Hi, next year I want a toy ice-cream van for children from about one year old. They push it over the floor, get into the kitchen from above, stand our play figures inside and serve ices through the windows. The figures are 70 mm tall and must fit with the van closed. A parent's hand, 100 mm across, has to get in too. Whatever opens must stay attached, take no more than 5 N to open, and stay open by itself while the van is pushed about. Give them a kitchen and a driver's cab full of things to look at, in several colours.

It will be dropped, chewed and leaned on. Reckon with 150 N from a child's hand anywhere on the roof, with no lasting damage. The toy rules for under-threes apply: anything a child can grip takes a 90 N pull, no small part comes off, and gaps beside moving pieces either refuse a 5 mm rod or let a 12 mm one through. On a hard floor a push of 1 N should set it rolling, and it needs 15 mm of ground clearance for rugs.

Closed, it has to go into the carton we use for the whole range, 330 x 225 x 210 mm inside, and weigh no more than 1 kg. We plan 60,000 a year as a middle-priced toy. We are plastics moulders and assemble by hand. There is no glue or paint in the assembly hall, and I can fund ten new moulds at most.

# The design

## What a small child does to it

The carton sets the outside: 299.5 x 202 x 187.5 mm over bumpers, counters and roof horns. The hard loads are a 150 N lean on the roof and a 90 N pull on anything that can be gripped.

The roof is weakest where it spans its openings, as on the narrow rail above the serving window. For a wheel, the worst lean is on the roof's edge right above it: that wheel takes all 150 N and about 2 N of the van's weight, 152 N. Further out, the van tips.

## Choices that shape the van

| Question | Option | Verdict |
| --- | --- | --- |
| Way into the kitchen | Loose roof panel | Does not stay attached |
| | Lid hinged at one side | Stands open as a wall between the child and the kitchen on that side |
| | **Lid hinged at its front edge** | Leaves both sides and the rear free |
| Holding it open | Rest against a stop at 100° | Falls shut when the nose is lifted 10 to 15° |
| | Folding stay | More pivots, and a scissor gap for fingers |
| | **Moulded leaves clicking over teeth** | No extra piece |
| Kitchen | Moulded with the chassis | Both in one colour |
| | **Separate insert** | Own colour, simple mould |
| Closing the shell | Snap tabs alone | Barbs 0.8 mm deep are not trusted with a 90 N pull |
| | **Screws from below** | Hold the pull, need no glue |
| Wheels | Turning on PP stubs | 152 N x 16 mm needs 10 mm solid stubs just to stay at 25 MPa |
| | **Steel axles right through** | 5 mm is enough |

With no paint, each colour is its own moulding. Cream, mint, pink, green and near-black come from nine moulds.

## Room for a hand and a figure

The roof opening is 128 x 135 mm. The kitchen floor lies 14 mm below the counters, so a 70 mm figure shows about 56 mm above them. The lid's cross ribs leave 78 mm over the floor. All the food and furniture is moulded into the kitchen, so none of it can come off.

## A lid that stays up and spares fingers

The lid turns on a 3 mm steel rod through five knuckles. Moulded pins would have to spring in, and a pull could spring them out again. The rod passes under the three inner knuckles and over the two outer ones, so neither half of the mould meets an undercut. If one section of the rod took the whole 90 N, its shear would be 90/7.1 = 13 MPa.

Four leaves on the lid straddle two toothed ribs under the cab roof. Each tooth bends a leaf 0.9 mm, and they click in at 0, 76 and 100°. At 100° fourteen tongues on the lid meet a beam under the roof.

The tongues reach 15 mm from the axis and the free edge 158 mm, so they close on the beam with a leverage of about 10 to 1. Sixteen guard ribs keep fingers out. At a pitch of 5.9 mm and 1.5 mm thick at the root, they leave slots of 4.4 mm, widening to 4.8 mm at their tips. The four beside the leaves hang deepest. At 1.5 mm they would give about 0.25 mm per newton, and 1 N would open 4.8 mm to 5.05 mm. They are 2.5 mm thick, with the extra on the side away from the leaf, which cuts this give to 0.25 x (1.5/2.5)³ = 0.05 mm.

The finger notch under the lid's lip is 4.5 mm high. At 5.5 mm it would let the 5 mm rod in.

## Carrying a lean on the roof

The serving window is 140 mm long, and only the roof rail spans it. Two ribs stand under the rail, about 1.75 mm thick on average and at least 16 mm deep. With their ends held, the moment is 150 x 140/8 = 2,600 N·mm. The two ribs' section modulus is about 150 mm³, which gives 18 MPa without counting the roof skin. I take PP's yield as 25 MPa. Five gussets tie the ribs to the wall.

With shallow ribs alone, the middle of the lid would reach about 25 MPa under a 30 mm patch, which is yield. Three deeper ribs therefore cross it, 12 mm apart. The lid rests on its rims, 134 mm apart, so the moment is 150/4 x (134 - 15) = 4,460 N·mm. A patch there always bears on two of the ribs at least. With 24 mm of skin, two have a section modulus of about 205 mm³, which gives 22 MPa without counting the rest of the lid.

## Wheels that stay on

- **Axle.** The wheel's centre stands 16 mm outside the bearing wall. 152 x 16 = 2,430 N·mm on a 5 mm wire gives 198 MPa, which cold-drawn mild steel bears.
- **Bearings.** The holes are 5.4 mm. Friction at the axle costs 0.3 x 9.0 N x 2.5/40 = 0.17 N of push.
- **Hubs.** Each has a blind bore pressed on 12 mm of knurl. A 90 N pull is 90/(π x 5 x 12) = 0.5 MPa of shear in the plastic.
- **Tyres.** The hub's 48 mm flange covers the tyre's 40 mm bore, so a tyre cannot be pulled off outward.
- **Wells.** They follow the tyre at about 3 mm down to their lower lips. Straight sides would leave 6 mm there, enough for the 5 mm rod and so for a finger.

## Pieces and how they are made

At 60,000 a year, moulds with slides pay for themselves.

| Piece | Material | Process | What it asks of the shape |
| --- | --- | --- | --- |
| Body | PP | Injection moulding, four slides | Leaning walls, windows that widen outward, gates hidden on the guide tongues |
| Chassis | PP | Injection moulding, side and rear slides | Open below, bumpers hollow, wheel wells drawn sideways |
| Lid | PP | Injection moulding, two plates | Rod groove open alternately up and down |
| Kitchen | PP | Injection moulding, straight pull | Everything on top drafted upward, large items cored from below |
| Cab | PP | Injection moulding, straight pull | Seats and dashboard as steps of one skin |
| Steering wheel | PP | Injection moulding, two plates | Parted under the rim |
| Tail lamps (2) | PP | Injection moulding, one slide | Parted through the lenses, cored from behind |
| Tyres (4) | PP | Injection moulding, two plates | Hollow inside, tread that draws both ways |
| Hubs (4) | PP | Injection moulding, two slides | Gate sunk on a flat of the rim |
| Axles (2), hinge rod | Steel C10C, zinc plated | Wire cut and pointed on a header, knurled | Chamfered ends |

Seven 2.9 x 13 mm pan-head tapping screws are bought. Two hold the kitchen to the roof, four hold it to the chassis, and one holds the steering wheel. If the body is pulled with 90 N, each roof screw takes 45 N over 8.7 mm of full thread, about 0.6 MPa.

## Order on the bench

1. Pass the axles through the chassis, snap the hubs into the tyres and press the wheels on.
2. Lay in the cab, key in the steering wheel and screw it from below.
3. Lay the lid in the body's hinge from above and press the rod in from the left.
4. Turn the body over, put in the kitchen, drive the two roof screws and press in the tail lamps.
5. Lower this shell on the chassis. Two guide tongues find it and two tabs snap.
6. Drive the last four screws from below.

## Check against the brief

| Target | Verdict |
| --- | --- |
| Carton 330 x 225 x 210 mm | Met: 299.5 x 202 x 187.5 mm |
| 1 kg | Met: 0.915 kg, which leaves 85 g for the straps named below |
| Hand 100 mm across | Met: opening 128 x 135 mm; the lid at 76° leans over it and leaves about 113 mm of the length |
| 70 mm figures, van closed | Met: 78 mm over the floor |
| Opening part stays attached | Not shown: the steel rod holds it, but the rod's groove may yield from about 20 N until the straps named below are worked out |
| Opens under 5 N, stays open | To be tested; estimates are 1.5 N to lift, and about 2 N at the edge to move it from open. Whether fingers can lift the lid from a notch 4.5 mm high has to be tried too |
| Rolls at 1 N | To be tested; axle friction is 0.17 N |
| Ground clearance 15 mm | Met: 24 mm |
| 150 N anywhere on the roof | Middle of the lid 22 MPa and rail 18 MPa, both below yield. Rear header estimated at 23 MPa with 8 mm of sag, to be tested; it needs a deeper section if it stays bent. Cab roof, horns and the lid away from its deep ribs are still to be calculated |
| 90 N pull, no small parts, drops | **Missed** across the edge of the open lid, where about 20 N is estimated to start yielding the rod's groove. The rest to be tested, also for bites and for what the colours and the zinc give off when chewed |
| 5 mm rod refused | Met at the finger notch, 4.5 mm high, and round the tread, about 3 mm down to the lip. Not shown behind the tyre: 4.3 mm to the bearing wall at the lip and 0.7 mm of end play make 5.0 mm, so the end play must shrink. Hinge slots to be tested |
| Ten moulds, no glue or paint | Met: nine moulds, none of either |
| Several colours | Met: five |
| Middle price | Not costed; moulds, material and bench time must be added up before release |

Weak spots, all still open:

- The guard ribs beside the leaves still give about 0.05 mm per newton, and the toothed ribs across the slot bend too, so the rod test on the hinge slots is close. If the rod enters, the ribs must stand closer. At 2.5 mm thick, these guard ribs may leave sink marks on the cab roof.
- With the van held, about 20 N on the edge of the open lid puts 210 N on the tongues. That is estimated to start yielding the rod's groove. A short woven strap on each side must stop the lid before its tongues meet the beam, which gives up the click at 100°. The straps pull farther from the axis; what then reaches the groove and their fastenings at 90 N is still to be calculated, and they must leave no loop for a child's head. The straps are not in the model that follows yet, and they hold up its release.
- The hubs' bores keep their mould draft, so their grip needs pull tests.
- About 30 to 40 N on the edge of the side counter tips the van. The roof overhangs both axles, so a lean on its front or rear edge tips it too. The buyer must be asked whether it may tip; if not, the wheels must move outward and the counter inward.
- Counters, awning and the lower lips of the wheel wells are up to about 5 mm thick and may sink; if trial mouldings show it, they must be thinned.
- Nothing locates the cab until it is screwed, and the screws sit deep in narrow wells. The bench needs a jig and a long driver.

design.py (build123d, millimetres) builds the pieces and their assembly, and ends with product, the parts list, where each made piece names the folder of its shop programs. Its other words: bodies: what moves as one, the first standing still; joins: how the copies of a body hold; joints: a tree, each at 0 in the pose drawn; holds_by: the pair that keeps a setting, or hand, or load; stops: copies that meet at the end of a range; followers: pushed along until they touch; rolls: how it runs on the floor; order: each copy with the way it comes from, and how far; show: about six seconds of the product at work; along: threaded on before the wire is fixed; limbs: a latch, tab or flap that bends as part of its piece; carries: the load of its use; yearly: how many are made in a year; spec: the ratings, loads, sizes and flows of such a product. Part 1 of 2:

FILE: design.py
"""Toy ice-cream van with a hinged roof. x to the driver's right, y forward, z up."""
from functools import cache
from math import cos, pi, radians, sin, tan

from build123d import *


WALL, SKIN, DRAFT = 2.2, 2, 2  # walls of the shells and of the inserts, degrees
GAP, PLAY = 0.3, 0.2  # between mouldings, and at keys and snaps

# Running gear
TYRE_D, TYRE_W, TRACK, GROOVES = 80, 24, 160, 28
HUB_D, HUB_SEAT, NUTS, NUT_R, DIMPLE_R = 48, 7, 5, 11.3, 19.7
GATE_FLAT = 0.6  # the hub's gate is sunk on a flat of its rim, so that the vestige clears the tyre
AXLE_Z, AXLES, ARCH_R = TYRE_D / 2, (-74, 78), 43
AXLE_D, AXLE_L, KNURL_L, BORE_D = 5, 182, 12.5, 4.8  # the knurl's crests, about 5.2, bite into the hub and are drawn plain
BEARING_X, BEARING_D, END_PLAY = 64, 5.4, 1.4
SLEEVE_D, SLEEVE_END, BEAD, KEY_W, KEY_H, KEYWAYS = 40, -2, 0.4, 2.9, 1.2, 36

# Body: its plan at the sill, and how it narrows forward and upward
SILL, BELT, BELT_STEP, ROOF, SHOULDER_R = 49, 85, 0.8, 174, 17
HALF, TAIL, CORNER_R, TAIL_BOW, NOSE_BOW = 93, -135, 25, 5, 10
SIDE_LEAN, TAIL_LEAN, SIDE_TAPER = 2.2, 3.5, 0.3
NOSE = {31: 147.5, SILL: 146, 67: 145, 85: 144, 103: 141, 121: 134, 139: 127.5, 157: 122.5, ROOF: 118}  # height: y of the front
# What stands on or opens in a wall is given as (from, to, bottom, top)
SERVING_WINDOW, LEFT_WINDOW, REAR_WINDOW = (-108.5, 31.5, 97, 164.5), (-30, 23, 107, 152), (-67.5, 67.5, 97, 152)
CAB_WINDOW = [(60, 114), (110, 114), (100, 159), (60, 159)]
WINDSCREEN = (-66, 66, 112, 155)
SIDE_COUNTER, SIDE_REACH, REAR_COUNTER, REAR_REACH = (-104, 23, 93.4, 97.8), 103.5, (-64.5, 64.5, 93.4, 97.8), 146
DOOR_HANDLE, MIRROR, TAIL_HANDLE, REFLECTOR = (52, 67, 98, 102.5), (111.5, 118, 108, 120), (-9, 9, 57, 62), (57, 75, 52, 61)
CUSHIONS, CUSHION_W, AWNING_Y, AWNING_X, AWNING_Z, AWNING_TOP = 6, 23.6, -39, 98.3, 162.6, 168.5
DOOR_SEAM, TAIL_SEAM, SEAM_W, SEAM_DEPTH = 47, 36, 1, 0.5
HORN_X, HORN_Y, HORN_R, HORN_L = 28, 96, 14.5, 27
LAMP_X, LAMP_Y, LAMP_Z, LAMP_PITCH, LAMP_D = 66, -135, 72, 12, 8.5
LAMP_L, LENS_BORE, BRIDGE_T, LAMP_TIGHT = 6.9, 5, 2.4, 0.1  # the lenses are pressed into their bezels from inside
FIN_X, FIN_LEAD = 4, 9  # two fins of the chassis then shut each lamp in
MARKERS, MARKER_PITCH, MARKER_TILT = 3, 11, 62  # marker lamps on the rear shoulder, degrees from upright
HEADLAMP, HEADLAMP_D = (61, 71), 25
GRILLE_W, GRILLE_BARS = 64, (58, 65, 72)
TAB_W, TAB_T, TAB_L, BARB = 36, 1.8, 14, 0.8  # snap tabs at nose and tail
GUIDE_W, GUIDE_T = 40, 2.8  # a plain tongue under each side finds the chassis first
RAIL_RIBS, RAIL_T, RAIL_Z, GUSSETS = (69.6, 77.5), 2, 152, 5  # under the roof rail that spans the serving window

# Lid and hinge
HINGE_Y, HINGE_Z, LID_OPEN, LID_MAX = 45, 171, 76, 100
LID_W, LID_L, LID_R, LID_H, LID_CROWN = 136, 158, 7.5, 8.2, 3.4
GRIP_W, GRIP_OUT, GRIP_Z, NOTCH_Z = 24, 3, 4, 170.5  # the lip on the lid's free edge and the floor of the finger notch under it
OPENING, SLOT, LEDGE_DROP = (-64, 64, -107, 28), (39, 51.5), 3
KNUCKLE_PITCH, KNUCKLE_T, BARREL_R, BARREL_L = 28, 3.6, 4.7, 135.2
ROD_D, ROD_L, ROD_KNURL, SEAT_D = 3, 148, 7.5, 2.9  # steel hinge rod and the seat of its knurl
ROD_X = -76.5  # the rod goes in at a nick in the left shoulder and lies sunk in it
EYE_D, STRAP_W, RAMP_L = 3.3, 5, 18  # the lid's top slopes down to its barrel, so that no gap opens there for a finger
TONGUE_L, TONGUE_TIP = 15, -1  # wide open, the lid's tongues meet a beam under the roof
BEAM_T, BEAM_Z, TIE_Y, TIE_Z, HINGE_RIB_T = 3.2, 156, 69, 161, 1.8
LEAF_X, LEAF_T, LEAF_Z, PIP = 2.4, 2.5, (-4.2, 0.4), (21, -6.5)  # two pairs of leaves on the lid, each astride a toothed rib, and y, z of their pips
LEAF_TAPER = 3.7  # degrees; a leaf thins toward its tip, which so has room to bend beside its guard
GUARD_T, GUARD_PITCH = 1.5, 5.9  # tongues and leaves swing between guard ribs, in slots that refuse a 5 mm rod and so a finger
GUARD_BACK = 1  # the guards beside the leaves hang deepest and are thicker by this
PIP_D, PIP_H, WEB_T, CLICK, RUN_OUT = 4.4, 1.5, 1.3, 0.9, 4.2  # a tooth bends each leaf by CLICK
SIGN_Y, SIGN_Z, SIGN_A, SIGN_B, SCALLOPS = -66, 4.5, 35, 30, 16
RIB_T, ARCH_RIBS, LONG_RIB_X, SHORT_RIB_END = 2.6, ((21.7, -58.5), (8.7, -47.5)), 8.8, -116  # an arch is (half width, y of its crown)
LEAN_RIBS, LEAN_RIB_Z = (-64, -76, -88), -10  # deep ribs across the lid carry a lean on its middle to both sides

# Chassis
UNDERSIDE, STEP, BUMPER = 24, 5.5, 7.5
OVERRIDER_X, OVERRIDER_W, PLATE_W, PLATE_H = 46.5, 14.5, 40, 20
CROSS_RIB_H = 18

# Kitchen: what is oblong is given as (x0, x1, y0, y1), what is round as (x, y)
COUNTER_Z, FLOOR_Z, PIT, TILE = 97, 83, (-58, 58, -102, 24), 15.5
BULKHEAD_Y, BULKHEAD_TOP, HATCH_W, HATCH_Z = 40, 154, 118, 135
FRIDGE, FRIDGE_TOP, FRIDGE_DOOR, PEDESTAL, PEDESTAL_D = (-58.7, -27, 21, 44), 131, 29, (-37, -17), 26
CRATE, BANANA = (-17.5, 14.5, -1.5, 25), (-1.5, 6, 12.5)
FRUIT = [(-10, 4.5, 9, 6.5), (2.5, 4, 8.5, 6), (9.7, 4, 5, 4.8), (-1.5, 11.5, 8.5, 6)]  # x, y, length, width
BERRIES = [(-12.5, 18), (-12, 10.5), (-8, 10), (-4, 7), (-3.6, 3), (5.5, 9), (10.5, 9), (10.8, 17)]
BOARD, CAKES, SPOON = (-88, -76, -13, 16), [(-86.5, -78, -10, 1), (-86.5, -78, 3.5, 13)], (-68, -6)
BIN, CHIP_PITCH, FLAT_TRAY = (-88, -63.5, -53, -16), 4.6, (-88, -63.5, -101, -57)
TILL_BASE, TILL, DISPLAY, TILL_KEYS = (-75, -36, -124, -104), (-71, -41, -121, -107), (-70, -54, -120, -115.5), (-51.5, -47)
LOLLY_TRAY, LOLLY_Y, LOLLY_TURN = (-32, 23, -125, -104), -112.5, 38
LOLLIES = [(-23, 9, (0,)), (-7, 12, (-2.8, 2.8)), (11, 8.5, (0,))]  # x, width, sticks
SWIRL_TRAYS, SWIRLS = [(28, 64, -123, -104), (70, 87.5, -105, -70)], [(38, -114), (54, -114), (79, -80), (79, -96)]
CUPCAKES, MACHINE, TAPS = [(-78, 25), (80, -57)], (60.5, 71, -100, -50), (-88, -72)
TUBS, TUB_W, TUBS_AT = 4, 19, (74.5, -5)
SHELF, SHELF_Y, BOTTLES, CUP_X, PICTURE = (-26, 52, 25, BULKHEAD_Y), 31.5, (-18, -3, 10), 26, (60, 76)

# Cab
CAB_Z, DASH_Y, DASH_Z, CAB_BACK = AXLE_Z + ARCH_R + WALL, 96, 106, 44
SEAT_X, SEAT_W, SEAT_Y, SEAT_Z, BACK_Z, CONSOLE_W, CONSOLE_Z, CUP_HOLDER = 43, 48, (59.5, 86), 99, 132, 28, 103, (0, 70.5)
VENT, SLATS, RADIO = (67, 80, 102, 116.5), 4, (22, 57, 104, 115)
COLUMN, COLUMN_W, STEERING_D, STEERING_H = (-SEAT_X, 109, DASH_Z), 7.6, 34, 11

# Tapping screws, pan head (ISO 7049), 2.9 x 13; their cross recess is left out
SCREW_D, SCREW_L, PILOT_D, CLEAR_D, BOSS_D, WELL_D = 2.9, 13, 2.3, 3.3, 6.4, 7.5
ROOF_SCREWS = [(x, 46, 152) for x in (-76, 76)]  # x, y, top of the well
FLOOR_SCREWS = [(x, -90, 67) for x in (-40, 40)]
CAB_SCREWS = [(x, 49, CAB_Z) for x in (-40, 40)]
COLUMN_SCREW = (*COLUMN[:2], DASH_Z - SKIN)
CHASSIS_SCREWS = [*FLOOR_SCREWS, *CAB_SCREWS, COLUMN_SCREW]

KNUCKLES = [k * KNUCKLE_PITCH for k in range(-2, 3)]
LENSES = (-LAMP_PITCH / 2, LAMP_PITCH / 2)
LAMP_BACK = LAMP_Y + LAMP_L + BRIDGE_T
BAYS = [x + KNUCKLE_PITCH / 2 for x in KNUCKLES[:-1]]  # the middles between the knuckles
DETENTS = (BAYS[0], BAYS[-1])
TONGUE_GUARDS = [x + KNUCKLE_PITCH / 2 + (k - 1.5) * GUARD_PITCH for x, n in ((KNUCKLES[2], 4), (KNUCKLES[4], 2)) for k in range(n)]  # on the right
TONGUE_REACH, LEAF_REACH = Vector(TONGUE_L, BARREL_R).length + GAP, Vector(PIP).length + PIP_D / 2  # from the hinge's axis
RECESS = (-LID_W / 2 - 0.5, LID_W / 2 + 0.5, HINGE_Y - LID_L - 1, SLOT[1])
LEDGE_Z = HINGE_Z - WALL - 0.4  # underside of the lid's ledge
BRIDGE_Z = HINGE_Z - BARREL_R - 0.5  # top of the ribs that pass under the lid's barrel
LID_FRAME = Location((0, HINGE_Y, HINGE_Z), (-LID_OPEN, 0, 0))
BEAM_Y = HINGE_Y + Vector(0, TONGUE_L, -BARREL_R).rotate(Axis.X, -LID_MAX).Y  # where the tongues' tips come to lie
TAB_END = SILL - TAB_L - 4
AXLE_END = (AXLE_L - TRACK) / 2  # in the wheel's frame


# ---- Shapes that the pieces share

def slope(degrees):
    return tan(radians(degrees))


def side(y, z):
    """x of the body's right side."""
    return HALF - y * slope(SIDE_TAPER) - (z - SILL) * slope(SIDE_LEAN)


def plan(z, inset=0, ends=None):
    """The body's outline at height z, drawn in by inset, or by ends at nose and tail."""
    ends = inset if ends is None else ends
    low = max(h for h in NOSE if h <= z and h < ROOF)
    high = min(h for h in NOSE if h > low)
    nose = NOSE[low] + (NOSE[high] - NOSE[low]) * (z - low) / (high - low) - ends
    tail = TAIL + (z - SILL) * slope(TAIL_LEAN) + ends
    (xr, yr), (xf, yf) = [(side(y, z) - inset, y) for y in (tail + TAIL_BOW, nose - NOSE_BOW)]
    with BuildSketch(Plane.XY.offset(z)) as outline:
        with BuildLine():
            ThreePointArc((-xr, yr), (0, tail), (xr, yr))
            Line((xr, yr), (xf, yf))
            ThreePointArc((xf, yf), (0, nose), (-xf, yf))
            Line((-xf, yf), (-xr, yr))
        make_face()
        fillet(outline.vertices(), CORNER_R - inset)
    return outline.sketch.face()


@cache
def envelope(inset):
    """The body's plain form, drawn in by inset."""
    with BuildPart() as form:
        loft([plan(min(z, ROOF - inset), inset) for z in NOSE])
        fillet(form.faces().sort_by(Axis.Z)[-1].edges(), SHOULDER_R - inset)
        split(bisect_by=Plane.XY.offset(SILL))
    return form.part


def band(z0, z1, inset):
    """A slice of the body's form between two heights."""
    return Solid.make_loft([plan(z, inset).outer_wire() for z in (z0, z1)], ruled=True)


def span(x0=-200, x1=200, y0=-200, y1=200, z0=-200, z1=200):
    """A plain box between limits."""
    return Solid.make_box(x1 - x0, y1 - y0, z1 - z0, Plane((x0, y0, z0)))


def drafted(outline, x, y, z0, z1, edge, angle):
    """The outline, set at x, y, z0 and drawn up or down to z1 with draft, its far edge rounded."""
    way = Vector(0, 0, z1 - z0).normalized()
    with BuildPart() as block:
        extrude(Pos(x, y, z0) * outline, abs(z1 - z0), way)
        if angle:
            draft(block.faces().sort_by(Axis.Z)[1:-1], Plane((x, y, z0), z_dir=way), angle)
        if edge:
            fillet(block.faces().sort_by(Axis((0, 0, 0), way))[-1].edges(), edge)
    return block.part


def pad(x0, x1, y0, y1, z0, z1, r=0, edge=0, angle=DRAFT):
    """A drafted block with corners r."""
    with BuildSketch() as outline:
        RectangleRounded(x1 - x0, y1 - y0, r) if r else Rectangle(x1 - x0, y1 - y0)
    return drafted(outline.sketch, (x0 + x1) / 2, (y0 + y1) / 2, z0, z1, edge, angle)


def post(x, y, z0, z1, d, edge=0, angle=DRAFT):
    """A drafted round, d across at z0."""
    return drafted(Face(Wire.make_circle(d / 2)), x, y, z0, z1, edge, angle)


def within(oblong, by):
    x0, x1, y0, y1 = oblong
    return x0 + by, x1 - by, y0 + by, y1 - by


def dish(oblong, z0, z1, floor):
    """A tray with a rim, and its floor at that height."""
    return pad(*oblong, z0, z1, 2.5, 0.4) - pad(*within(oblong, 1.6), z1, floor, 1.1)


def turned(profile, r):
    """A round on z = 0, through points (radius, z) from its foot to the axis, with corners r."""
    with BuildPart() as form:
        with BuildSketch(Plane.XZ):
            with BuildLine():
                FilletPolyline(profile, radius=r)
                Polyline(profile[-1], (0, 0), profile[0])
            make_face()
        revolve(axis=Axis.Z)
    return form.part


def screw_well(x, y, top, foot):
    """A hollow tower that takes a screw's head under its top: its outside and its bore."""
    wide = WELL_D + 2 * (top - foot) * slope(1)
    return post(x, y, foot, top, wide + 2 * SKIN, angle=1), post(x, y, foot, top - SKIN, wide, angle=1) + screw_hole(x, y, top - SKIN)


def screw_hole(x, y, z):
    return post(x, y, z, z + SKIN, CLEAR_D, angle=0)


def pilot(x, y, z, depth=SCREW_L):
    return post(x, y, z, z + depth, PILOT_D, angle=0.55)


def both(*shapes):
    return [*shapes, *[shape.mirror(Plane.YZ) for shape in shapes]]


def on(wall, shape):
    """Turns a shape so that its x runs along that wall, its y up and its z outward."""
    plane = Plane.YZ if wall in ("right", "left") else Plane.XZ
    stood = plane.location * shape
    return stood if wall in ("right", "rear") else stood.mirror(plane)


# ---- Body

# A frame on the outer face of each snap tab and each guide tongue, y outward
TABS = [Location((0, TAIL + GAP, SILL), (0, 0, 180)), Location((0, NOSE[SILL] - GAP, SILL))]
GUIDES = [Location((way * (HALF + BELT_STEP - 0.1), 0, SILL), (0, 0, -way * 90)) for way in (1, -1)]


def snap_tab():
    with BuildPart() as tab:
        with BuildSketch(Plane.YZ):
            Polygon((0, 0), (-TAB_T, 0), (GAP - TAB_T, TAB_END - SILL), (-GAP, TAB_END - SILL),
                    (BARB + PLAY, -TAB_L - 0.6), (BARB + PLAY, -TAB_L), (0, -TAB_L), align=None)
        extrude(amount=TAB_W / 2, both=True)
    return tab.part


def horn(inset):
    """A loudspeaker that points forward, half sunk in the cab roof."""
    r, back = HORN_R - inset, inset - HORN_L
    with BuildPart() as form:
        with BuildSketch(Plane((HORN_X, HORN_Y, ROOF - 1))) as outline:
            with BuildLine():
                flare = Spline((3.5 - inset, back + 0.5), (6.5 - inset, -21), (5.2 - inset, -15),
                               (7.5 - inset, -8.5), (r - inset / 2, -2 - inset / 2))
                Polyline(flare @ 1, (r, -inset), (0, 1.5 - inset), (0, back), flare @ 0)
            make_face()
        revolve(axis=Axis((HORN_X, 0, ROOF - 1), (0, -1, 0)), revolution_arc=180)
        extrude(form.faces().group_by(Axis.Z)[0], 2)
    return form.part


def cushion():
    """One scallop of the awning, about y = 0: its hem rises and its back sinks toward both ends."""
    root, sections = AWNING_X - 22, []
    for t in (k / 4 for k in range(-4, 5)):
        hem, top, tip = AWNING_Z + 1.4 * t ** 2, AWNING_TOP - 1.2 * t ** 4, AWNING_X - 0.6 * t ** 2 - 1.5 * t ** 4
        with BuildSketch(Plane.XZ.offset(t * CUSHION_W / 2)) as section:
            with BuildLine():
                back = Bezier((root, top), (tip - 6, top - 0.4), (tip - 0.5, top - 1), (tip, hem + 1.4))
                nose = RadiusArc(back @ 1, (tip - 1, hem + 0.4), 1.05)
                Polyline(nose @ 1, (root, hem), back @ 0)
            make_face()
        sections.append(section.sketch.face().outer_wire())
    return Solid.make_loft(sections)


def marker():
    """The middle marker lamp: a low dome in a rim."""
    centre = (0, TAIL + (ROOF - SHOULDER_R - SILL) * slope(TAIL_LEAN) + SHOULDER_R, ROOF - SHOULDER_R)
    lamp = turned([(6.2, 0), (4.4, 1.9), (3.6, 2), (2.4, 3.1), (0, 3.5)], 0.5)
    return Location(centre, (MARKER_TILT, 0, 0)) * Pos(0, 0, SHOULDER_R - 1.6) * lamp


def knuckle(x):
    """A fin across the hinge slot; the three inner ones run out on the ledge."""
    back, front = HINGE_Y - (6.5 if abs(x) == KNUCKLES[-1] else 14), SLOT[1] + 3.5
    with BuildPart() as fin:
        with BuildSketch(Plane.YZ.offset(x)):
            with BuildLine():
                top = Spline((back, HINGE_Z - LEDGE_DROP), (HINGE_Y, HINGE_Z + 4.5), (front, ROOF - 0.5))
                Polyline(top @ 1, (front, LEDGE_Z - 1), (back, LEDGE_Z - 1), top @ 0)
            make_face()
        extrude(amount=KNUCKLE_T / 2, both=True)
    return fin.part


def rod_room(x0, x1, way, depth=6):
    """A groove for the hinge rod, which lies on the x axis, open upward (way 1) or downward (way -1).
    Grooves of both ways side by side shut the rod in, and none is an undercut."""
    r = EYE_D / 2
    mouth = r + depth * slope(1)
    with BuildPart() as room:
        with BuildSketch(Plane.YZ.offset(x0)):
            with BuildLine():
                seat = ThreePointArc((-r, 0), (0, -way * r), (r, 0))
                Polyline(seat @ 1, (mouth, way * depth), (-mouth, way * depth), seat @ 0)
            make_face()
        extrude(amount=x1 - x0, dir=(1, 0, 0))
        draft(room.faces().filter_by(Axis.X), Plane.XY, -3 * way)
    return room.part


# The rod runs under the three inner knuckles, over the two outer ones and into a blind pocket on the right
HINGE = Pos(0, HINGE_Y, HINGE_Z)
OVER_ROD = [*[HINGE * rod_room(x - KNUCKLE_T / 2 - 0.2, x + KNUCKLE_T / 2 + 0.2, -1, HINGE_Z - BEAM_Z + 1) for x in KNUCKLES[1:-1]],
            HINGE * rod_room(RECESS[1] - 0.2, ROD_X + ROD_L + 0.5, -1)]
UNDER_ROD = [HINGE * rod_room(x0, x1, 1) for x0, x1 in (
    *[(x - KNUCKLE_T / 2 - 0.2, x + KNUCKLE_T / 2 + 0.2) for x in (KNUCKLES[0], KNUCKLES[-1])], (-HALF, ROD_X - 0.2))]
ROD_SEAT = on("left", post(HINGE_Y, HINGE_Z, -RECESS[0], 1 - ROD_X, SEAT_D, angle=0))


def swept(reach):
    """About x = 0: the outline of a rib that covers the swing of a tongue or leaf, and runs on to the tie."""
    return HINGE * Rot(0, 90, 0) * Solid.make_cylinder(reach, 10, Plane.XY.offset(-5)) + span(z0=TIE_Z)


def guard(reach, back=0):
    """About x = 0. Keeps fingers from where a tongue or leaf closes on the beam or the roof.
    Beside a leaf, its rear tip hangs into the top of the hatch, and its +x side is thicker by back."""
    return pad(-GUARD_T / 2, GUARD_T / 2 + back, BEAM_Y - 2, TIE_Y + 1.5, ROOF, HINGE_Z - reach - 1, angle=0.55) & swept(reach)


def toothed_rib():
    """About x = 0. The leaves' pips drop behind a steep tooth when the lid is wide open, nearly upright and shut.
    Its rear tip hangs into the top of the hatch."""
    web, crest = WEB_T / 2, LEAF_X - PIP_H + CLICK
    tooth = [(web, 0), (crest, crest - web), (crest, crest - web + 0.6), (web, crest - web + 0.6 + RUN_OUT)]
    foot = web + PIP_D / 2 - LEAF_X
    flank = [(web, TIE_Y + 1)]
    for angle, way in ((LID_MAX, 1), (LID_OPEN, 1), (0, -1)):
        pip = HINGE_Y + Vector(0, *PIP).rotate(Axis.X, -angle).Y
        flank += [(x, pip + way * (foot + y)) for x, y in tooth]
    flank.sort(key=lambda point: point[1])
    with BuildSketch() as outline:
        Polygon(*flank, *[(-x, y) for x, y in reversed(flank)], align=None)
    return drafted(outline.sketch, 0, 0, HINGE_Z - LEAF_REACH, ROOF, 0, -0.55) & swept(LEAF_REACH)


def window(wall, oblong, start, r):
    """A window's cut, which widens outward from start, for its slide."""
    return on(wall, pad(*within(oblong, -1), start + 40, start, r + 1))

@cache
def body_outside():
    """The body before it is hollowed."""
    lamps = [LAMP_X + x for x in LENSES]
    with BuildPart() as cab_window:
        with BuildSketch(Plane.YZ.offset(HALF + 18)) as pane:
            Polygon(*CAB_WINDOW, align=None)
            fillet(pane.vertices(), 5)
            offset(amount=0.7)
        extrude(amount=-36, taper=DRAFT)
    with BuildPart() as body:
        add(envelope(0))
        split(bisect_by=Plane.XY.offset(BELT - 1))
        add(band(SILL, BELT, -BELT_STEP))
        # door seams
        door = (DOOR_SEAM, DOOR_SEAM + SEAM_W)
        add([cut - envelope(SEAM_DEPTH) for cut in both(span(RECESS[1] + 1, 200, *door, BELT + 1))], mode=Mode.SUBTRACT)
        seams = both(span(TAIL_SEAM, TAIL_SEAM + SEAM_W, -200, 0, SILL + 1, BELT + 1), span(HALF - 16, 200, *door, SILL + 1, BELT + 1))
        add([cut - band(SILL, BELT + 2, SEAM_DEPTH - BELT_STEP) for cut in seams], mode=Mode.SUBTRACT)
        # windows and wheel arches
        add([window("right", SERVING_WINDOW, HALF - 14, 4), window("left", LEFT_WINDOW, HALF - 14, 4), window("rear", REAR_WINDOW, -TAIL - 19, 6),
             window("front", WINDSCREEN, NOSE[ROOF] - 16, 6), *both(cab_window.part)], mode=Mode.SUBTRACT)
        fillet(body.edges(Select.NEW), 1)
        add(both(*[on("right", post(y, AXLE_Z, HALF + 8, HALF - 17, 2 * ARCH_R + 0.5, angle=1.5)) for y in AXLES]), mode=Mode.SUBTRACT)
        # counters, awning and horns
        add([on("right", pad(*SIDE_COUNTER, HALF - 6, SIDE_REACH, 1.4, 1, 1)), on("rear", pad(*REAR_COUNTER, -TAIL - 10, REAR_REACH, 1.4, 1, 1))])
        with Locations((0, AWNING_Y)), GridLocations(0, CUSHION_W, 1, CUSHIONS):
            add(cushion())
        add(both(horn(0)))
        # door handles, mirrors, tail handle, reflectors and lamp bezels
        add(both(on("right", pad(*DOOR_HANDLE, HALF - 6, HALF - 0.5, 2, 1.2)), on("right", pad(*MIRROR, HALF - 11, HALF - 2, 3, 2))))
        add([on("rear", pad(*TAIL_HANDLE, -TAIL - 5, 2 - TAIL, 2, 1)), *both(on("rear", pad(*REFLECTOR, -TAIL - 10, -TAIL - 0.6, 2.5, 1)))])
        add(both(*[on("rear", post(x, LAMP_Z, -TAIL - 13, -LAMP_Y, LAMP_D + 5, 1)) for x in lamps]))
        add(both(*[on("rear", post(x, LAMP_Z, -TAIL - 14, 1 - LAMP_Y, LAMP_D, angle=0)) for x in lamps]), mode=Mode.SUBTRACT)
        add([Pos(x, 0) * marker() for x in (MARKER_PITCH * (k - (MARKERS - 1) / 2) for k in range(MARKERS))])
        # hooded headlamps
        nose = NOSE[SILL]
        bezel, lens = on("front", post(*HEADLAMP, nose - 14, nose + 1, HEADLAMP_D, 0.6, 1)), on("front", post(*HEADLAMP, nose + 2, nose - 14, HEADLAMP_D - 4.4, angle=1))
        add(both(bezel - (lens - band(SILL, BELT, -1.4))))
        add([on("front", pad(-GRILLE_W / 2, GRILLE_W / 2, z, z + 3.5, nose - 4, nose + 1, 1.5, 1)) for z in GRILLE_BARS])
        # the lid's recess with its finger notch, the opening and the hinge
        add([pad(*RECESS[:3], 100, ROOF + 1, HINGE_Z, LID_R + 0.5, angle=0) & span(y1=SLOT[1]),
             pad(*OPENING[:3], 100, ROOF, LEDGE_Z - 4, 7, angle=0) & span(y1=OPENING[3]), span(*RECESS[:2], *SLOT, LEDGE_Z - 1),
             pad(-GRIP_W / 2, GRIP_W / 2, TAIL, OPENING[2] + 1, NOTCH_Z, ROOF + 1, angle=-35),
             span(*RECESS[:2], OPENING[3], HINGE_Y, HINGE_Z - LEDGE_DROP)], mode=Mode.SUBTRACT)
        add([knuckle(x) for x in KNUCKLES])
        add([*OVER_ROD, *UNDER_ROD, ROD_SEAT], mode=Mode.SUBTRACT)
        add([place * snap_tab() for place in TABS])
        add([place * pad(-GUIDE_W / 2, GUIDE_W / 2, -GUIDE_T, 0, 0, TAB_END - SILL, edge=0.3, angle=0.6) for place in GUIDES])
    return body.part


@cache
def body_room():
    """The hollow of the body, less the lid's ledge and what hangs under the roof."""
    with BuildPart() as room:
        add([envelope(WALL), *both(horn(WALL))])
        add(pad(HALF - 20, HALF - 4.7, SERVING_WINDOW[0] + 4, SERVING_WINDOW[1] - 3, COUNTER_Z, AWNING_TOP - 3.5, 4, 2.5, 0.55))  # cores the awning
        add(pad(*within(RECESS, -WALL)[:3], 100, ROOF, LEDGE_Z, LID_R) & span(y1=SLOT[1]), mode=Mode.SUBTRACT)
        add(span(*within(RECESS, -WALL)[:2], OPENING[3] - WALL, SLOT[0], HINGE_Z - LEDGE_DROP - WALL, LEDGE_Z), mode=Mode.SUBTRACT)
        add(pad(-GRIP_W / 2 - 4, GRIP_W / 2 + 4, TAIL, OPENING[2] + 1, ROOF, NOTCH_Z - WALL), mode=Mode.SUBTRACT)  # the notch's floor
        # the stop beam, its tie and the ribs between them, which pass under the barrel in the bays
        beam = BEAM_Y + (ROOF - BEAM_Z - 1) * slope(0.6)
        add([pad(-HALF, HALF, beam - BEAM_T, beam, ROOF, BEAM_Z, angle=0.6), pad(-HALF, HALF, TIE_Y, TIE_Y + 2, ROOF, TIE_Z, angle=0.6)], mode=Mode.SUBTRACT)
        rib = pad(-HINGE_RIB_T / 2, HINGE_RIB_T / 2, beam - 2, TIE_Y + 1.5, ROOF, BEAM_Z, angle=0.6)
        add([Pos(x, 0) * rib for x in KNUCKLES], mode=Mode.SUBTRACT)
        detent = [toothed_rib(), *both(Pos(GUARD_PITCH, 0) * guard(LEAF_REACH, GUARD_BACK))]
        bridges = [*[Pos(x, 0) * one for x in DETENTS for one in detent], *both(*[Pos(x, 0) * guard(TONGUE_REACH) for x in TONGUE_GUARDS])]
        add([bridge - span(y0=SLOT[0], y1=SLOT[1], z0=BRIDGE_Z) for bridge in bridges], mode=Mode.SUBTRACT)
        # two ribs and their gussets carry the roof rail from the rear wall to the beam, and a web leads on to the screw boss
        rail = [pad(x - RAIL_T / 2, x + RAIL_T / 2, TAIL, beam - 1, ROOF, RAIL_Z, angle=0.6) for x in RAIL_RIBS]
        gusset = pad(RAIL_RIBS[0], HALF, -HINGE_RIB_T / 2, HINGE_RIB_T / 2, ROOF, RAIL_Z + 1, angle=0.6) - span(x0=RAIL_RIBS[1], z1=SERVING_WINDOW[3] + 1)
        rail += [Pos(0, AWNING_Y) * place * gusset for place in GridLocations(0, CUSHION_W, 1, GUSSETS).local_locations]
        rail += [pad(x - 1.3, x + 1.3, beam - 2, y, ROOF, BEAM_Z, angle=0.6) for x, y, _ in ROOF_SCREWS]
        add(rail, mode=Mode.SUBTRACT)
        # pads for the rod's ends, and two screw bosses
        add([span(x0, x1, HINGE_Y - 3.6, HINGE_Y + 3.6, LEDGE_Z - 1) for x0, x1 in ((-HALF, RECESS[0]), (RECESS[1], ROD_X + ROD_L + 2))], mode=Mode.SUBTRACT)
        add([post(x, y, ROOF, z, BOSS_D + 0.3, angle=0.7) for x, y, z in ROOF_SCREWS], mode=Mode.SUBTRACT)
        add([pilot(x, y, z, top - z) for (x, y, z), top in zip(ROOF_SCREWS, (LEDGE_Z - 1.2, HINGE_Z))])
    return room.part


def make_body():
    with BuildPart() as body:
        add(body_outside())
        add(body_room(), mode=Mode.SUBTRACT)
    return body.part


# ---- Lid, drawn shut, with the hinge's axis as x

CLEAR_KNUCKLE, CLEAR_RIB = KNUCKLE_T / 2 + GAP + 0.1, GUARD_T / 2 + GAP + PLAY
NOTCHES = [pad(x - CLEAR_KNUCKLE, x + CLEAR_KNUCKLE, -6.5, TONGUE_L + 1, -6, 10, angle=0.6) for x in KNUCKLES]
SLITS = both(*[pad(x - CLEAR_RIB, x + CLEAR_RIB, -6.5, TONGUE_L + 1, 0, z, angle=-0.6) for x in TONGUE_GUARDS for z in (-6, 10)])


def crown(drop):
    """All that lies under the lid's curved top, lowered by drop."""
    r = (LID_W / 2) ** 2 / (2 * LID_CROWN)
    with BuildPart() as form:
        with BuildSketch(Plane.XZ.offset(-30)), Locations((0, LID_H - drop - r)):
            Circle(r)
        extrude(amount=LID_L + 40)
    return form.part


def sign(grow, z):
    """The scalloped oval that is sunk in the lid for its label, from z up."""
    def spot(k, out, up):
        return (SIGN_A + out) * cos(2 * pi * k / SCALLOPS), SIGN_Y + (SIGN_B + out) * sin(2 * pi * k / SCALLOPS), up

    return Solid.make_loft([Wire([Edge.make_three_point_arc(spot(k, out - 1.2, up), spot(k + 0.5, out, up), spot(k + 1, out - 1.2, up))
                                  for k in range(SCALLOPS)]) for out, up in ((grow, z), (grow + 1, z + LID_H))], ruled=True)


def hoop(half, y0, r):
    """A U-shaped rib under the lid, from its bend at y0 to the barrel."""
    oblong, z = (-half, half, y0, 60), GAP - LEDGE_DROP
    return (pad(*oblong, LID_H, z, r, 0.6, 1) - pad(*within(oblong, RIB_T), LID_H, z, r - RIB_T, angle=-1)) & span(y1=-3.3)


def ramp(drop):
    """All that lies above and before the slope from the lid's top down to its barrel, lowered by drop."""
    with BuildPart() as form:
        with BuildSketch(Plane.YZ), Locations((0, -drop)):
            Polygon((0, -1), (30, -1), (30, 20), (-RAMP_L, LID_H + 0.2), (0, BARREL_R - 0.3), align=None)
        extrude(amount=LID_W, both=True)
    return form.part


def tongue(x0, x1):
    """Runs on from the barrel and lies under the cab roof when the lid is shut."""
    knee = (SLOT[1] - HINGE_Y - GAP, ROOF - WALL - GAP - HINGE_Z)
    with BuildPart() as form:
        with BuildSketch(Plane.YZ.offset(x0)):
            Polygon((0, -BARREL_R), (TONGUE_L, -BARREL_R), (TONGUE_L, TONGUE_TIP), knee, (0, BARREL_R - 0.5), align=None)
        extrude(amount=x1 - x0, dir=(1, 0, 0))
    return form.part


def leaf():
    """Stands on the +x side of a toothed rib at x = 0. Its foot passes under the stop beam and carries the pip."""
    (low, high), (y, z), r = LEAF_Z, PIP, PIP_D / 2 + 0.1
    with BuildPart() as form:
        with BuildSketch(Plane.YZ.offset(LEAF_X)) as outline:
            Polygon((0, low), (y - r, low), (y - r, z - r), (y + r, z - r), (y + r, high), (0, high), align=None)
            fillet(outline.vertices().filter_by(lambda corner: corner.X > 1), 1)
        extrude(amount=LEAF_T, dir=(1, 0, 0))
        draft(form.faces().filter_by(Axis.X), Plane.XY.offset(z), 0.6)
        split(bisect_by=Plane((LEAF_X + LEAF_T, BARREL_R, z), z_dir=(-1, -slope(LEAF_TAPER), -slope(0.6))))
        add(on("right", post(y, z, LEAF_X + 0.05, LEAF_X - PIP_H, PIP_D + 0.1, angle=45)))
    return form.part


# The barrel is grooved from above for the rod, but for a strap over it in each bay and in each end lug
LUG_X = (KNUCKLES[-1] + KNUCKLE_T / 2 + BARREL_L / 2) / 2
STRAPS = [x + way * STRAP_W / 2 for x in (-LUG_X, *BAYS, LUG_X) for way in (-1, 1)]
UNDER_STRAPS = [rod_room(x0, x1, -1) for x0, x1 in zip(STRAPS[::2], STRAPS[1::2])]
GROOVE = [rod_room(x0, x1, 1) for x0, x1 in zip([-LID_W / 2, *STRAPS[1::2]], [*STRAPS[::2], LID_W / 2])]
TONGUES = [(CLEAR_KNUCKLE, KNUCKLES[3] - CLEAR_KNUCKLE), (KNUCKLES[4] + CLEAR_KNUCKLE, TONGUE_GUARDS[-1] - CLEAR_RIB)]


def make_lid():
    half, lug = LID_W / 2, OPENING[3] - HINGE_Y + 0.7
    frame, frame_end, sign_end = OPENING[1] - 0.7, OPENING[2] - HINGE_Y + 1, SIGN_Y - SIGN_B + 2
    with BuildPart() as lid:
        add(pad(-half, half, -LID_L, 20, 0, 10, LID_R, angle=3))
        add(crown(0), mode=Mode.INTERSECT)
        fillet(lid.faces().sort_by(Axis.Z)[-1].edges(), 2.5)
        hollow = pad(*within((-half, half, -LID_L, WALL - BARREL_R - 0.2), WALL), 0, 10, 5, angle=3) & crown(WALL)
        add(hollow - [sign(WALL, SIGN_Z - WALL), ramp(WALL)], mode=Mode.SUBTRACT)
        # ribs: the frame that centres the lid in the opening, two arches, two long ribs, a short one and three deep ones across
        ribs = [hoop(frame, frame_end, 8), *[hoop(r, y, r - 0.5) for r, y in ARCH_RIBS],
                *both(pad(LONG_RIB_X - RIB_T / 2, LONG_RIB_X + RIB_T / 2, frame_end + 1, sign_end, LID_H, GAP, angle=1)),
                pad(-RIB_T / 2, RIB_T / 2, SHORT_RIB_END, sign_end, LID_H, 2.5, angle=1),
                *[pad(1 - frame, frame - 1, y - RIB_T / 2, y + RIB_T / 2, LID_H, LEAN_RIB_Z, edge=0.5, angle=1) for y in LEAN_RIBS]]
        add([rib & crown(1) for rib in ribs])
        add([sign(0, SIGN_Z), ramp(0)], mode=Mode.SUBTRACT)
        with BuildSketch(Plane.YZ) as lip, Locations((-LID_L, 0)):  # the finger lifts under this lip
            Polygon((1, 0), (0, 0), (-0.1, GRIP_Z), (-GRIP_OUT, GRIP_Z), (0.2 - GRIP_OUT, GRIP_Z + 1.8), (1, GRIP_Z + WALL + 0.4), align=None)
            fillet(lip.vertices().sort_by(Axis.X)[1], 1)
        extrude(amount=GRIP_W / 2, both=True)
        # hinge: the barrel, its tongues and the rim's two lugs, drafted both ways from the axis
        Cylinder(BARREL_R, BARREL_L, rotation=(0, 90, 0))
        add([comb - SLITS for comb in (tongue(KNUCKLES[1], KNUCKLES[3]), *both(tongue(KNUCKLES[4], TONGUE_GUARDS[-1])))])
        add(both(pad(half - WALL, half, lug, -3.3, 0, GAP - LEDGE_DROP, angle=1)))
        ends = [pad(-BARREL_L / 2, BARREL_L / 2, lug - 1, TONGUE_L, 0, z, angle=0.6) for z in (-6, 10)]
        add([span(y0=lug, z1=0) - ends[0], span(y0=-BARREL_R, z0=0) - ends[1]], mode=Mode.SUBTRACT)
        add([Pos(x, 0) * one for x in DETENTS for one in both(leaf())])
        add([*UNDER_STRAPS, *GROOVE, *NOTCHES], mode=Mode.SUBTRACT)
    return lid.part


# ---- Chassis

def arches(r, x, lean, flare=0):
    """The four wheel arches, round about the axles with radius r, outward from x.
    Their inner ends lean by one angle, and they widen outward by the other, for their slides."""
    with BuildPart() as form:
        add(on("right", post(0, AXLE_Z, x + 98, x - 2, 2 * (r + 100 * slope(flare)), angle=flare)))
        split(bisect_by=Plane((x, 0, AXLE_Z), z_dir=(1, 0, -slope(lean))))
    return both(*[Pos(0, y) * form.part for y in AXLES])


WHEEL_WELLS = arches(ARCH_R, BEARING_X, 1, 0.5)
TAB_SLOTS = [*[place * span(-TAB_W / 2 - GAP, TAB_W / 2 + GAP, -TAB_T - 1.2, PLAY, -WALL, 0) for place in TABS],
             *[place * span(-GUIDE_W / 2 - 0.5, GUIDE_W / 2 + 0.5, -GUIDE_T - PLAY, PLAY, -WALL - 1, 0) for place in GUIDES]]


def lamp_fin(x):
    """Backs a tail lamp. Its sloping top leads the lamp's bridge past as the body is lowered."""
    with BuildPart() as fin:
        add(pad(x - 1.1, x + 1.1, LAMP_BACK, LAMP_BACK + 26, SILL, LAMP_Z + 3 + FIN_LEAD, angle=0.6))
        split(bisect_by=Plane((x, LAMP_BACK, LAMP_Z + 3), z_dir=(0, 1, -slope(30))))
    return fin.part


def tray(inset):
    """The chassis' plain form with its bumpers, steps and overriders, drawn in by inset."""
    overrider = (OVERRIDER_X - OVERRIDER_W / 2, OVERRIDER_X + OVERRIDER_W / 2, TAIL - BUMPER - 3, TAIL + 0.4)
    with BuildPart() as form:
        add(drafted(plan(SILL, inset - STEP, inset - BUMPER).translate((0, 0, -SILL)), 0, 0, UNDERSIDE, SILL - inset, 4.2 - inset, 1.5))
        add(both(pad(*within(overrider, inset), UNDERSIDE, SILL + 5 - inset, 5.3 - inset, 4 - inset)))
    return form.part


def make_chassis():
    deck, back, well = SILL - WALL, BUMPER - TAIL, ARCH_R + WALL + 0.4
    plate = (-PLATE_W / 2, PLATE_W / 2, UNDERSIDE + 0.5, UNDERSIDE + PLATE_H)
    ribs = [y + way * (ARCH_R + WALL / 2) for y in AXLES for way in (-1, 1)]
    wells, bores = zip(*[screw_well(*spot, deck) for spot in CHASSIS_SCREWS])
    with BuildPart() as hollow:  # bearing walls, cross ribs and the tabs' catches
        add(tray(WALL))
        add(both(*[pad(BEARING_X - WALL - 0.7, 110, y - well, y + well, deck, UNDERSIDE, angle=0.7) for y in AXLES]), mode=Mode.SUBTRACT)
        add([pad(-BEARING_X, BEARING_X, y - 0.9, y + 0.9, deck, deck - CROSS_RIB_H, angle=0.7) for y in ribs], mode=Mode.SUBTRACT)
        add([place * pad(-TAB_W / 2, TAB_W / 2, PLAY, PLAY + 1.5, -WALL, GAP - TAB_L, angle=0.6) for place in TABS], mode=Mode.SUBTRACT)
    with BuildPart() as chassis:
        add(tray(0))
        add([hood & band(SILL, CAB_Z + 1, WALL + GAP) for hood in arches(ARCH_R + WALL, BEARING_X - WALL, 1)])
        add(both(lamp_fin(LAMP_X - FIN_X), lamp_fin(LAMP_X + FIN_X)))
        # number plate with its border and four rivets
        add(on("rear", pad(*plate, back - 2, back + 1.1, 2, 0.6)))
        add(on("rear", pad(*within(plate, 2), back + 2, back + 0.5, 1)), mode=Mode.SUBTRACT)
        add([on("rear", post(x, z, back, back + 1.4, 3, 0.7)) for x in within(plate, 5)[:2] for z in within(plate, 5)[2:]])
        add(hollow.part, mode=Mode.SUBTRACT)
        add(wells)
        add([*WHEEL_WELLS, *TAB_SLOTS, *bores], mode=Mode.SUBTRACT)
        add([on("right", post(y, AXLE_Z, -HALF, HALF, BEARING_D, angle=0)) for y in AXLES], mode=Mode.SUBTRACT)
    return chassis.part


# ---- Kitchen

def swirl(r, h):
    """A piped swirl of ice cream on z = 0."""
    wires = []
    for k, (size, rise) in enumerate(((1, 0), (0.8, 0.33), (0.56, 0.6), (0.34, 0.82), (0.16, 1))):
        spots = [Vector(r * size * (1 if n % 2 else 0.85), 0, h * rise).rotate(Axis.Z, 16 * k + 22.5 * n) for n in range(17)]
        wires.append(Wire([Edge.make_three_point_arc(*spots[n:n + 3]) for n in range(0, 16, 2)]))
    return Solid.make_loft(wires)

def blob(x, y, z, length, width):
    """The top of an ellipsoid that lies along x: a fruit or a berry."""
    with BuildPart() as form:
        with BuildSketch(Plane((x, y, z - width / 10))):
            Ellipse(length / 2, width / 2)
            split(bisect_by=Plane.XZ)
        revolve(axis=Axis((x, y, z - width / 10), (1, 0, 0)))
        split(bisect_by=Plane.XY.offset(z))
    return form.part

def counter_things():
    """What stands on the counters, with z = 0 on them, and the cores that hollow the larger things."""
    cupcake = turned([(7.6, 0), (7.3, 5), (5.8, 5.6), (5, 9), (2.2, 10.8), (1.8, 13.5), (0, 14)], 0.7)
    soft_ice = post(0, 0, 0, 3.5, 14.6, 0.5) + Pos(0, 0, 3.5) * swirl(6.5, 11)
    bottles = [(turned([(5.6, 0), (5.2, 13), (2.3, 17), (2.1, 22.5), (0, 22.5)], 1), 7.4, 14.5),
               (turned([(5, 0), (4.7, 9), (3, 9.6), (2.8, 12), (1.7, 12.6), (1.3, 15.5), (0, 15.5)], 0.4), 6, 9),
               (turned([(4, 0), (3.7, 8), (2.6, 8.6), (2.4, 11.5), (0, 12.5)], 0.5), 4.6, 8)]
    rounds = [*[(at, cupcake, 11, 8, 7) for at in CUPCAKES], *[(at, soft_ice, 10.5, 9, 15) for at in SWIRLS],
              *[((x, SHELF_Y), *bottle, 7) for x, bottle in zip(BOTTLES, bottles)]]  # place, shape, its core's width, height and taper
    boxes = [(TILL, 15, 1.2), (MACHINE, 9, 1.5), *[(cake, 10, 2) for cake in CAKES]]  # oblong, height, edge
    things = [Pos(*at) * shape for at, shape, *_ in rounds] + [pad(*box, 0, h, 2.8, edge) for box, h, edge in boxes]
    cores = [post(*at, -SKIN, h, d, angle=taper) for at, _, d, h, taper in rounds] + [pad(*within(box, SKIN), -SKIN, h - SKIN, 1) for box, h, _ in boxes]
    # left: board with two cakes, spoon, bin of chips, flat tray
    things += [pad(*BOARD, 0, 2, 2, 0.8), dish(BIN, 0, 4, 0.4), dish(FLAT_TRAY, 0, 2, 0.4)]
    things += [blob((x0 + x1) / 2, (y0 + y1) / 2 + k, 9.7, 3.2, 3) for x0, x1, y0, y1 in CAKES for k in (-1.7, 1.7)]
    spoon = [post(0, 0, 0, 1.5, 9, 0.4) - post(0, 0, 1.5, 0.4, 6.8, angle=30), pad(3.8, 9, -1, 1, 0, 1), blob(11.5, 0, 0, 11, 4.4)]
    things += [Location((*SPOON, 0), 90) * part for part in spoon]
    for k, place in enumerate(GridLocations(CHIP_PITCH, CHIP_PITCH, 4, 7).local_locations):
        chip = pad(-1.9, 1.9, -1.5, 1.5, 0, 1.7 + 0.4 * (k % 3), angle=15)
        things.append(Pos(sum(BIN[:2]) / 2, sum(BIN[2:]) / 2) * place * Rot(0, 0, 13 * k * k) * chip)
    # rear: till, lollies, trays of soft ices
    things += [pad(*TILL_BASE, 0, 2.2, 3, 1), pad(*DISPLAY, 14, 24, 1, 0.8)]
    things += [pad(x, x + 3, TILL[3] - 7, TILL[3] - 2.5, 14, 16.2, 0.8) for x in TILL_KEYS]
    things += [pad(*LOLLY_TRAY, 0, 0.8, 3), *[pad(*oblong, 0, 1.5, 2, 0.5) for oblong in SWIRL_TRAYS]]
    for x, w, sticks in LOLLIES:
        lolly = [pad(-w / 2, w / 2, -5.5, 6, 0, 2.3, 2.8, 0.8) - pad(-0.7, 0.7, -3, 3.5, 2.3, 1.7, 0.5),
                 *[pad(u - 1.3, u + 1.3, -11.5, -4, 0, 1.6, 1.2) for u in sticks]]
        things += [Location((x, LOLLY_Y, 0), LOLLY_TURN) * part for part in lolly]
    # right: the machine's taps, tubs of ice cream
    things += [pad(MACHINE[1] - 2, MACHINE[1] + 2.2, y - 1.2, y + 1.2, 0, 8, 1, 0.6) for y in TAPS]
    tub = dish(within((-TUB_W / 2, TUB_W / 2) * 2, 0.4), 0, 1.8, 0.3) + swirl(TUB_W / 2 - 2.2, 2.4)
    things += [Pos(*TUBS_AT) * place * tub for place in GridLocations(0, TUB_W, 1, TUBS).local_locations]
    # front: shelf with its rail and cup
    things += [pad(*SHELF, 0, 1.5, 1, 0.5), pad(BOTTLES[0], CUP_X - 6, SHELF_Y - 0.8, SHELF_Y + 0.8, 0, 5.5)]
    things += [post(CUP_X, SHELF_Y, 0, 12, 12, 0.4, 1) - post(CUP_X, SHELF_Y, 12, 1, 8.6),
               pad(*PICTURE, BULKHEAD_Y - 2.4, BULKHEAD_Y, 0, 22, 0.8, angle=0.8)]
    return things, cores


def floor_things():
    """What stands on the floor, with z = 0 on it, and the cores: fridge, pedestal and crate of fruit."""
    high, (x, y, r) = FRIDGE_TOP - FLOOR_Z, BANANA

    def fridge(inset, foot=0):
        return pad(*within(FRIDGE, inset), foot, high - inset, 7.5 - inset, 4.5 - inset, 3)

    seam = span(y0=FRIDGE_DOOR, y1=FRIDGE_DOOR + SEAM_W, z0=high - 4) - fridge(SEAM_DEPTH)
    handle = pad(FRIDGE[0] + 8, FRIDGE[0] + 10.5, FRIDGE[2] + 1.2, FRIDGE[2] + 3.5, high / 2, high - 10, 0.8, angle=0.6)
    with BuildPart() as banana:
        with BuildSketch(Plane((x, y, 5))):
            SlotArc(Edge.make_circle(r, start_angle=40, end_angle=140), 4.4)
        extrude(amount=2.3, taper=10)
        fillet(banana.faces().sort_by(Axis.Z)[-1].edges(), 1.5)
    things = [fridge(0) - [seam, span(y0=PIT[3] + 1, z1=COUNTER_Z - FLOOR_Z - 1), span(y0=BULKHEAD_Y)], handle,
              post(*PEDESTAL, 0, 6, PEDESTAL_D, 0.8) - post(*PEDESTAL, 6, 5.5, PEDESTAL_D - 4.5), dish(CRATE, 0, 8.5, 5), banana.part]
    things += [Pos(*PEDESTAL) * blob(u, v, 5.5, 2.7, 2.6) for u in (-5, 5) for v in (-5, 5)]
    things += [blob(x, y, 5, *size) for x, y, *size in FRUIT] + [blob(*at, 5, 3.1, 3) for at in BERRIES]
    cores = [fridge(SKIN, -SKIN) & pad(-HALF, 0, 0, BULKHEAD_Y - 1, -SKIN, high, angle=0.7),
             post(*PEDESTAL, -SKIN, 3.5, PEDESTAL_D - 2 * SKIN), pad(*within(CRATE, SKIN), -SKIN, 3, 1)]
    return things, cores


def make_kitchen():
    under, front = COUNTER_Z - SKIN, SEAT_Y[0] - 1.5
    wells, bores = zip(*[screw_well(*spot, under) for spot in ROOF_SCREWS])
    sets = [(Pos(0, 0, COUNTER_Z), *counter_things()), (Pos(0, 0, FLOOR_Z), *floor_things())]
    with BuildPart() as bulkhead:
        add(pad(-HALF, HALF, BULKHEAD_Y - 1.4, BULKHEAD_Y + 1.4, COUNTER_Z, BULKHEAD_TOP, angle=0.55))
        add(envelope(WALL + GAP + 0.1), mode=Mode.INTERSECT)
        with BuildSketch(Plane.XZ.offset(-BULKHEAD_Y)) as hatch:  # open at the top
            with Locations((0, HATCH_Z)):
                Trapezoid(HATCH_W + 3, 50, 91.5, align=(Align.CENTER, Align.MIN))
            fillet(hatch.vertices(), 7)
        extrude(amount=3, both=True, mode=Mode.SUBTRACT)
    with BuildSketch(Plane((0, sum(PIT[2:]) / 2, FLOOR_Z))) as tiles:
        with GridLocations(TILE, TILE, 8, 8):
            Rectangle(TILE * 0.66, TILE * 0.66, rotation=45)
        Rectangle(PIT[1] - PIT[0] - 3, PIT[3] - PIT[2] - 3, mode=Mode.INTERSECT)
    with BuildPart() as kitchen:
        add(band(under, COUNTER_Z, WALL + GAP) & span(y1=front))
        add(pad(*within(PIT, -SKIN), under, FLOOR_Z - SKIN, 4, 2))
        add(pad(*PIT, COUNTER_Z, FLOOR_Z, 2), mode=Mode.SUBTRACT)
        add(pad(5 - HALF, HALF - 5, front - 1.6, front, under, CAB_Z + SKIN + GAP, angle=1))  # closes the back of the cab's floor
        extrude(tiles.sketch, 0.4)
        add([bulkhead.part, *wells, *[place * thing for place, things, _ in sets for thing in things]])
        # bosses for the chassis' screws
        add([post(x, y, FLOOR_Z - SKIN, z, BOSS_D + 0.2, angle=0.7) for x, y, z in FLOOR_SCREWS])
        add([post(x, y, *ends, BOSS_D, angle=0.7) for x, y, z in CAB_SCREWS for ends in ((under, z + SKIN), (COUNTER_Z, z + SCREW_L + SKIN))])
        add([*bores, *[pilot(*spot) for spot in FLOOR_SCREWS + CAB_SCREWS]], mode=Mode.SUBTRACT)
        add([place * core for place, _, cores in sets for core in cores], mode=Mode.SUBTRACT)
    return kitchen.part


# ---- Cab

def cab_furniture(inset, foot):
    """Dashboard, two seats and the console between them, drawn in by inset."""
    seat = (SEAT_X - SEAT_W / 2, SEAT_X + SEAT_W / 2, *SEAT_Y)
    back = within((*seat[:3], SEAT_Y[0] + 12), 0.6)
    dash = band(foot, DASH_Z, WALL + 0.7 + inset) & pad(-110, 110, DASH_Y + inset, 170, foot, DASH_Z - inset, 8, 5 - inset, 4)
    return [dash, *both(*[pad(*within(oblong, inset), foot, top - inset, 5.2 - inset, 3 - inset) for oblong, top in ((seat, SEAT_Z), (back, BACK_Z))]),
            pad(*within((-CONSOLE_W / 2, CONSOLE_W / 2, *SEAT_Y), inset), foot, CONSOLE_Z - inset, 4 - inset, 2.6 - inset)]


def make_cab():
    floor, (x0, x1, y0, y1) = CAB_Z + SKIN, within(VENT, 2.5)
    slats = [pad(x0, x1, y, y + 1, DASH_Z, DASH_Z + 0.9) for y in (y0 + k * (y1 - y0 - 1) / (SLATS - 1) for k in range(SLATS))]
    with BuildPart() as cab:
        add(band(CAB_Z, floor, WALL + GAP) & span(y0=CAB_BACK))
        add(cab_furniture(0, floor))
        add(cab_furniture(SKIN, CAB_Z), mode=Mode.SUBTRACT)
        add(post(*CUP_HOLDER, CONSOLE_Z - 1, CONSOLE_Z - 10, 12.5))
        add(post(*CUP_HOLDER, CONSOLE_Z, CONSOLE_Z - 8, 9), mode=Mode.SUBTRACT)
        # slatted vents and the radio with its knobs
        add(both(dish(VENT, DASH_Z, DASH_Z + 1.2, DASH_Z + 0.2), *slats))
        add([pad(*RADIO, DASH_Z, DASH_Z + 1, 2.5, 0.4), *[post(x, sum(RADIO[2:]) / 2, DASH_Z, DASH_Z + 2.2, 4, 0.6) for x in within(RADIO, 4.5)[:2]]])
        # a square socket keeps the steering column from turning
        add(Location(COLUMN) * dish(within((0, 0, 0, 0), -COLUMN_W / 2 - PLAY - 1.6), 0, 3, 0))
        add([screw_hole(*spot) for spot in [*CAB_SCREWS, COLUMN_SCREW]], mode=Mode.SUBTRACT)
    return cab.part


def make_steering_wheel():
    """Its square column points down from z = 0 and is screwed through the dashboard to the chassis."""
    r = STEERING_D / 2
    with BuildPart() as wheel:
        add(turned([(r, 0), (r - 0.3, 4.4), (r - 3.5, 4.4), (r - 4.2, 3.4), (0, 3.4)], 0.7))
        with BuildSketch() as gaps:
            Circle(r - 4.8)
            Circle(r - 9.4, mode=Mode.SUBTRACT)
            with PolarLocations(r / 2, 3, 30):
                Rectangle(r, 8, mode=Mode.SUBTRACT)
            fillet(gaps.vertices(), 1.5)
        extrude(amount=4, taper=-1, mode=Mode.SUBTRACT)
        add(pad(*within((0, 0, 0, 0), -COLUMN_W / 2), 0, -STEERING_H, 1.1, angle=0.7))
        add(pilot(0, 0, -STEERING_H, SCREW_L - 0.8), mode=Mode.SUBTRACT)
    return wheel.part


# ---- Lamps and running gear

LENS_BORES = [on("rear", post(x, 0, 0, LAMP_L + BRIDGE_T - 0.5, LENS_BORE)) for x in LENSES]


def make_tail_lamp():
    """Two hollow lenses on a bridge, pointing along -y from y = 0; their domes lead them into the bezels."""
    r, length = (LAMP_D + LAMP_TIGHT) / 2, LAMP_L + BRIDGE_T
    lens = turned([(r, 0), (r, length + 0.3), (r / 2, length + 1.3), (0, length + 1.5)], 1.2)
    with BuildPart() as lamp:
        add(span(*LENSES, -BRIDGE_T, 0, -3, 3))
        add([on("rear", Pos(x, 0) * lens) for x in LENSES])
        add(LENS_BORES, mode=Mode.SUBTRACT)
    return lamp.part


def key(x0, x1, play=0):
    """A V under the hub's flange. The tyre has a ring of them, so that the hub finds one however it is turned."""
    with BuildPart() as form:
        with BuildSketch(Plane.YZ.offset(x0)), Locations((0, HUB_SEAT)):
            Polygon((-KEY_W / 2 - play, 0), (0, -KEY_H - play), (KEY_W / 2 + play, 0), align=None)
        extrude(amount=x1 - x0, dir=(1, 0, 0))
    return form.part
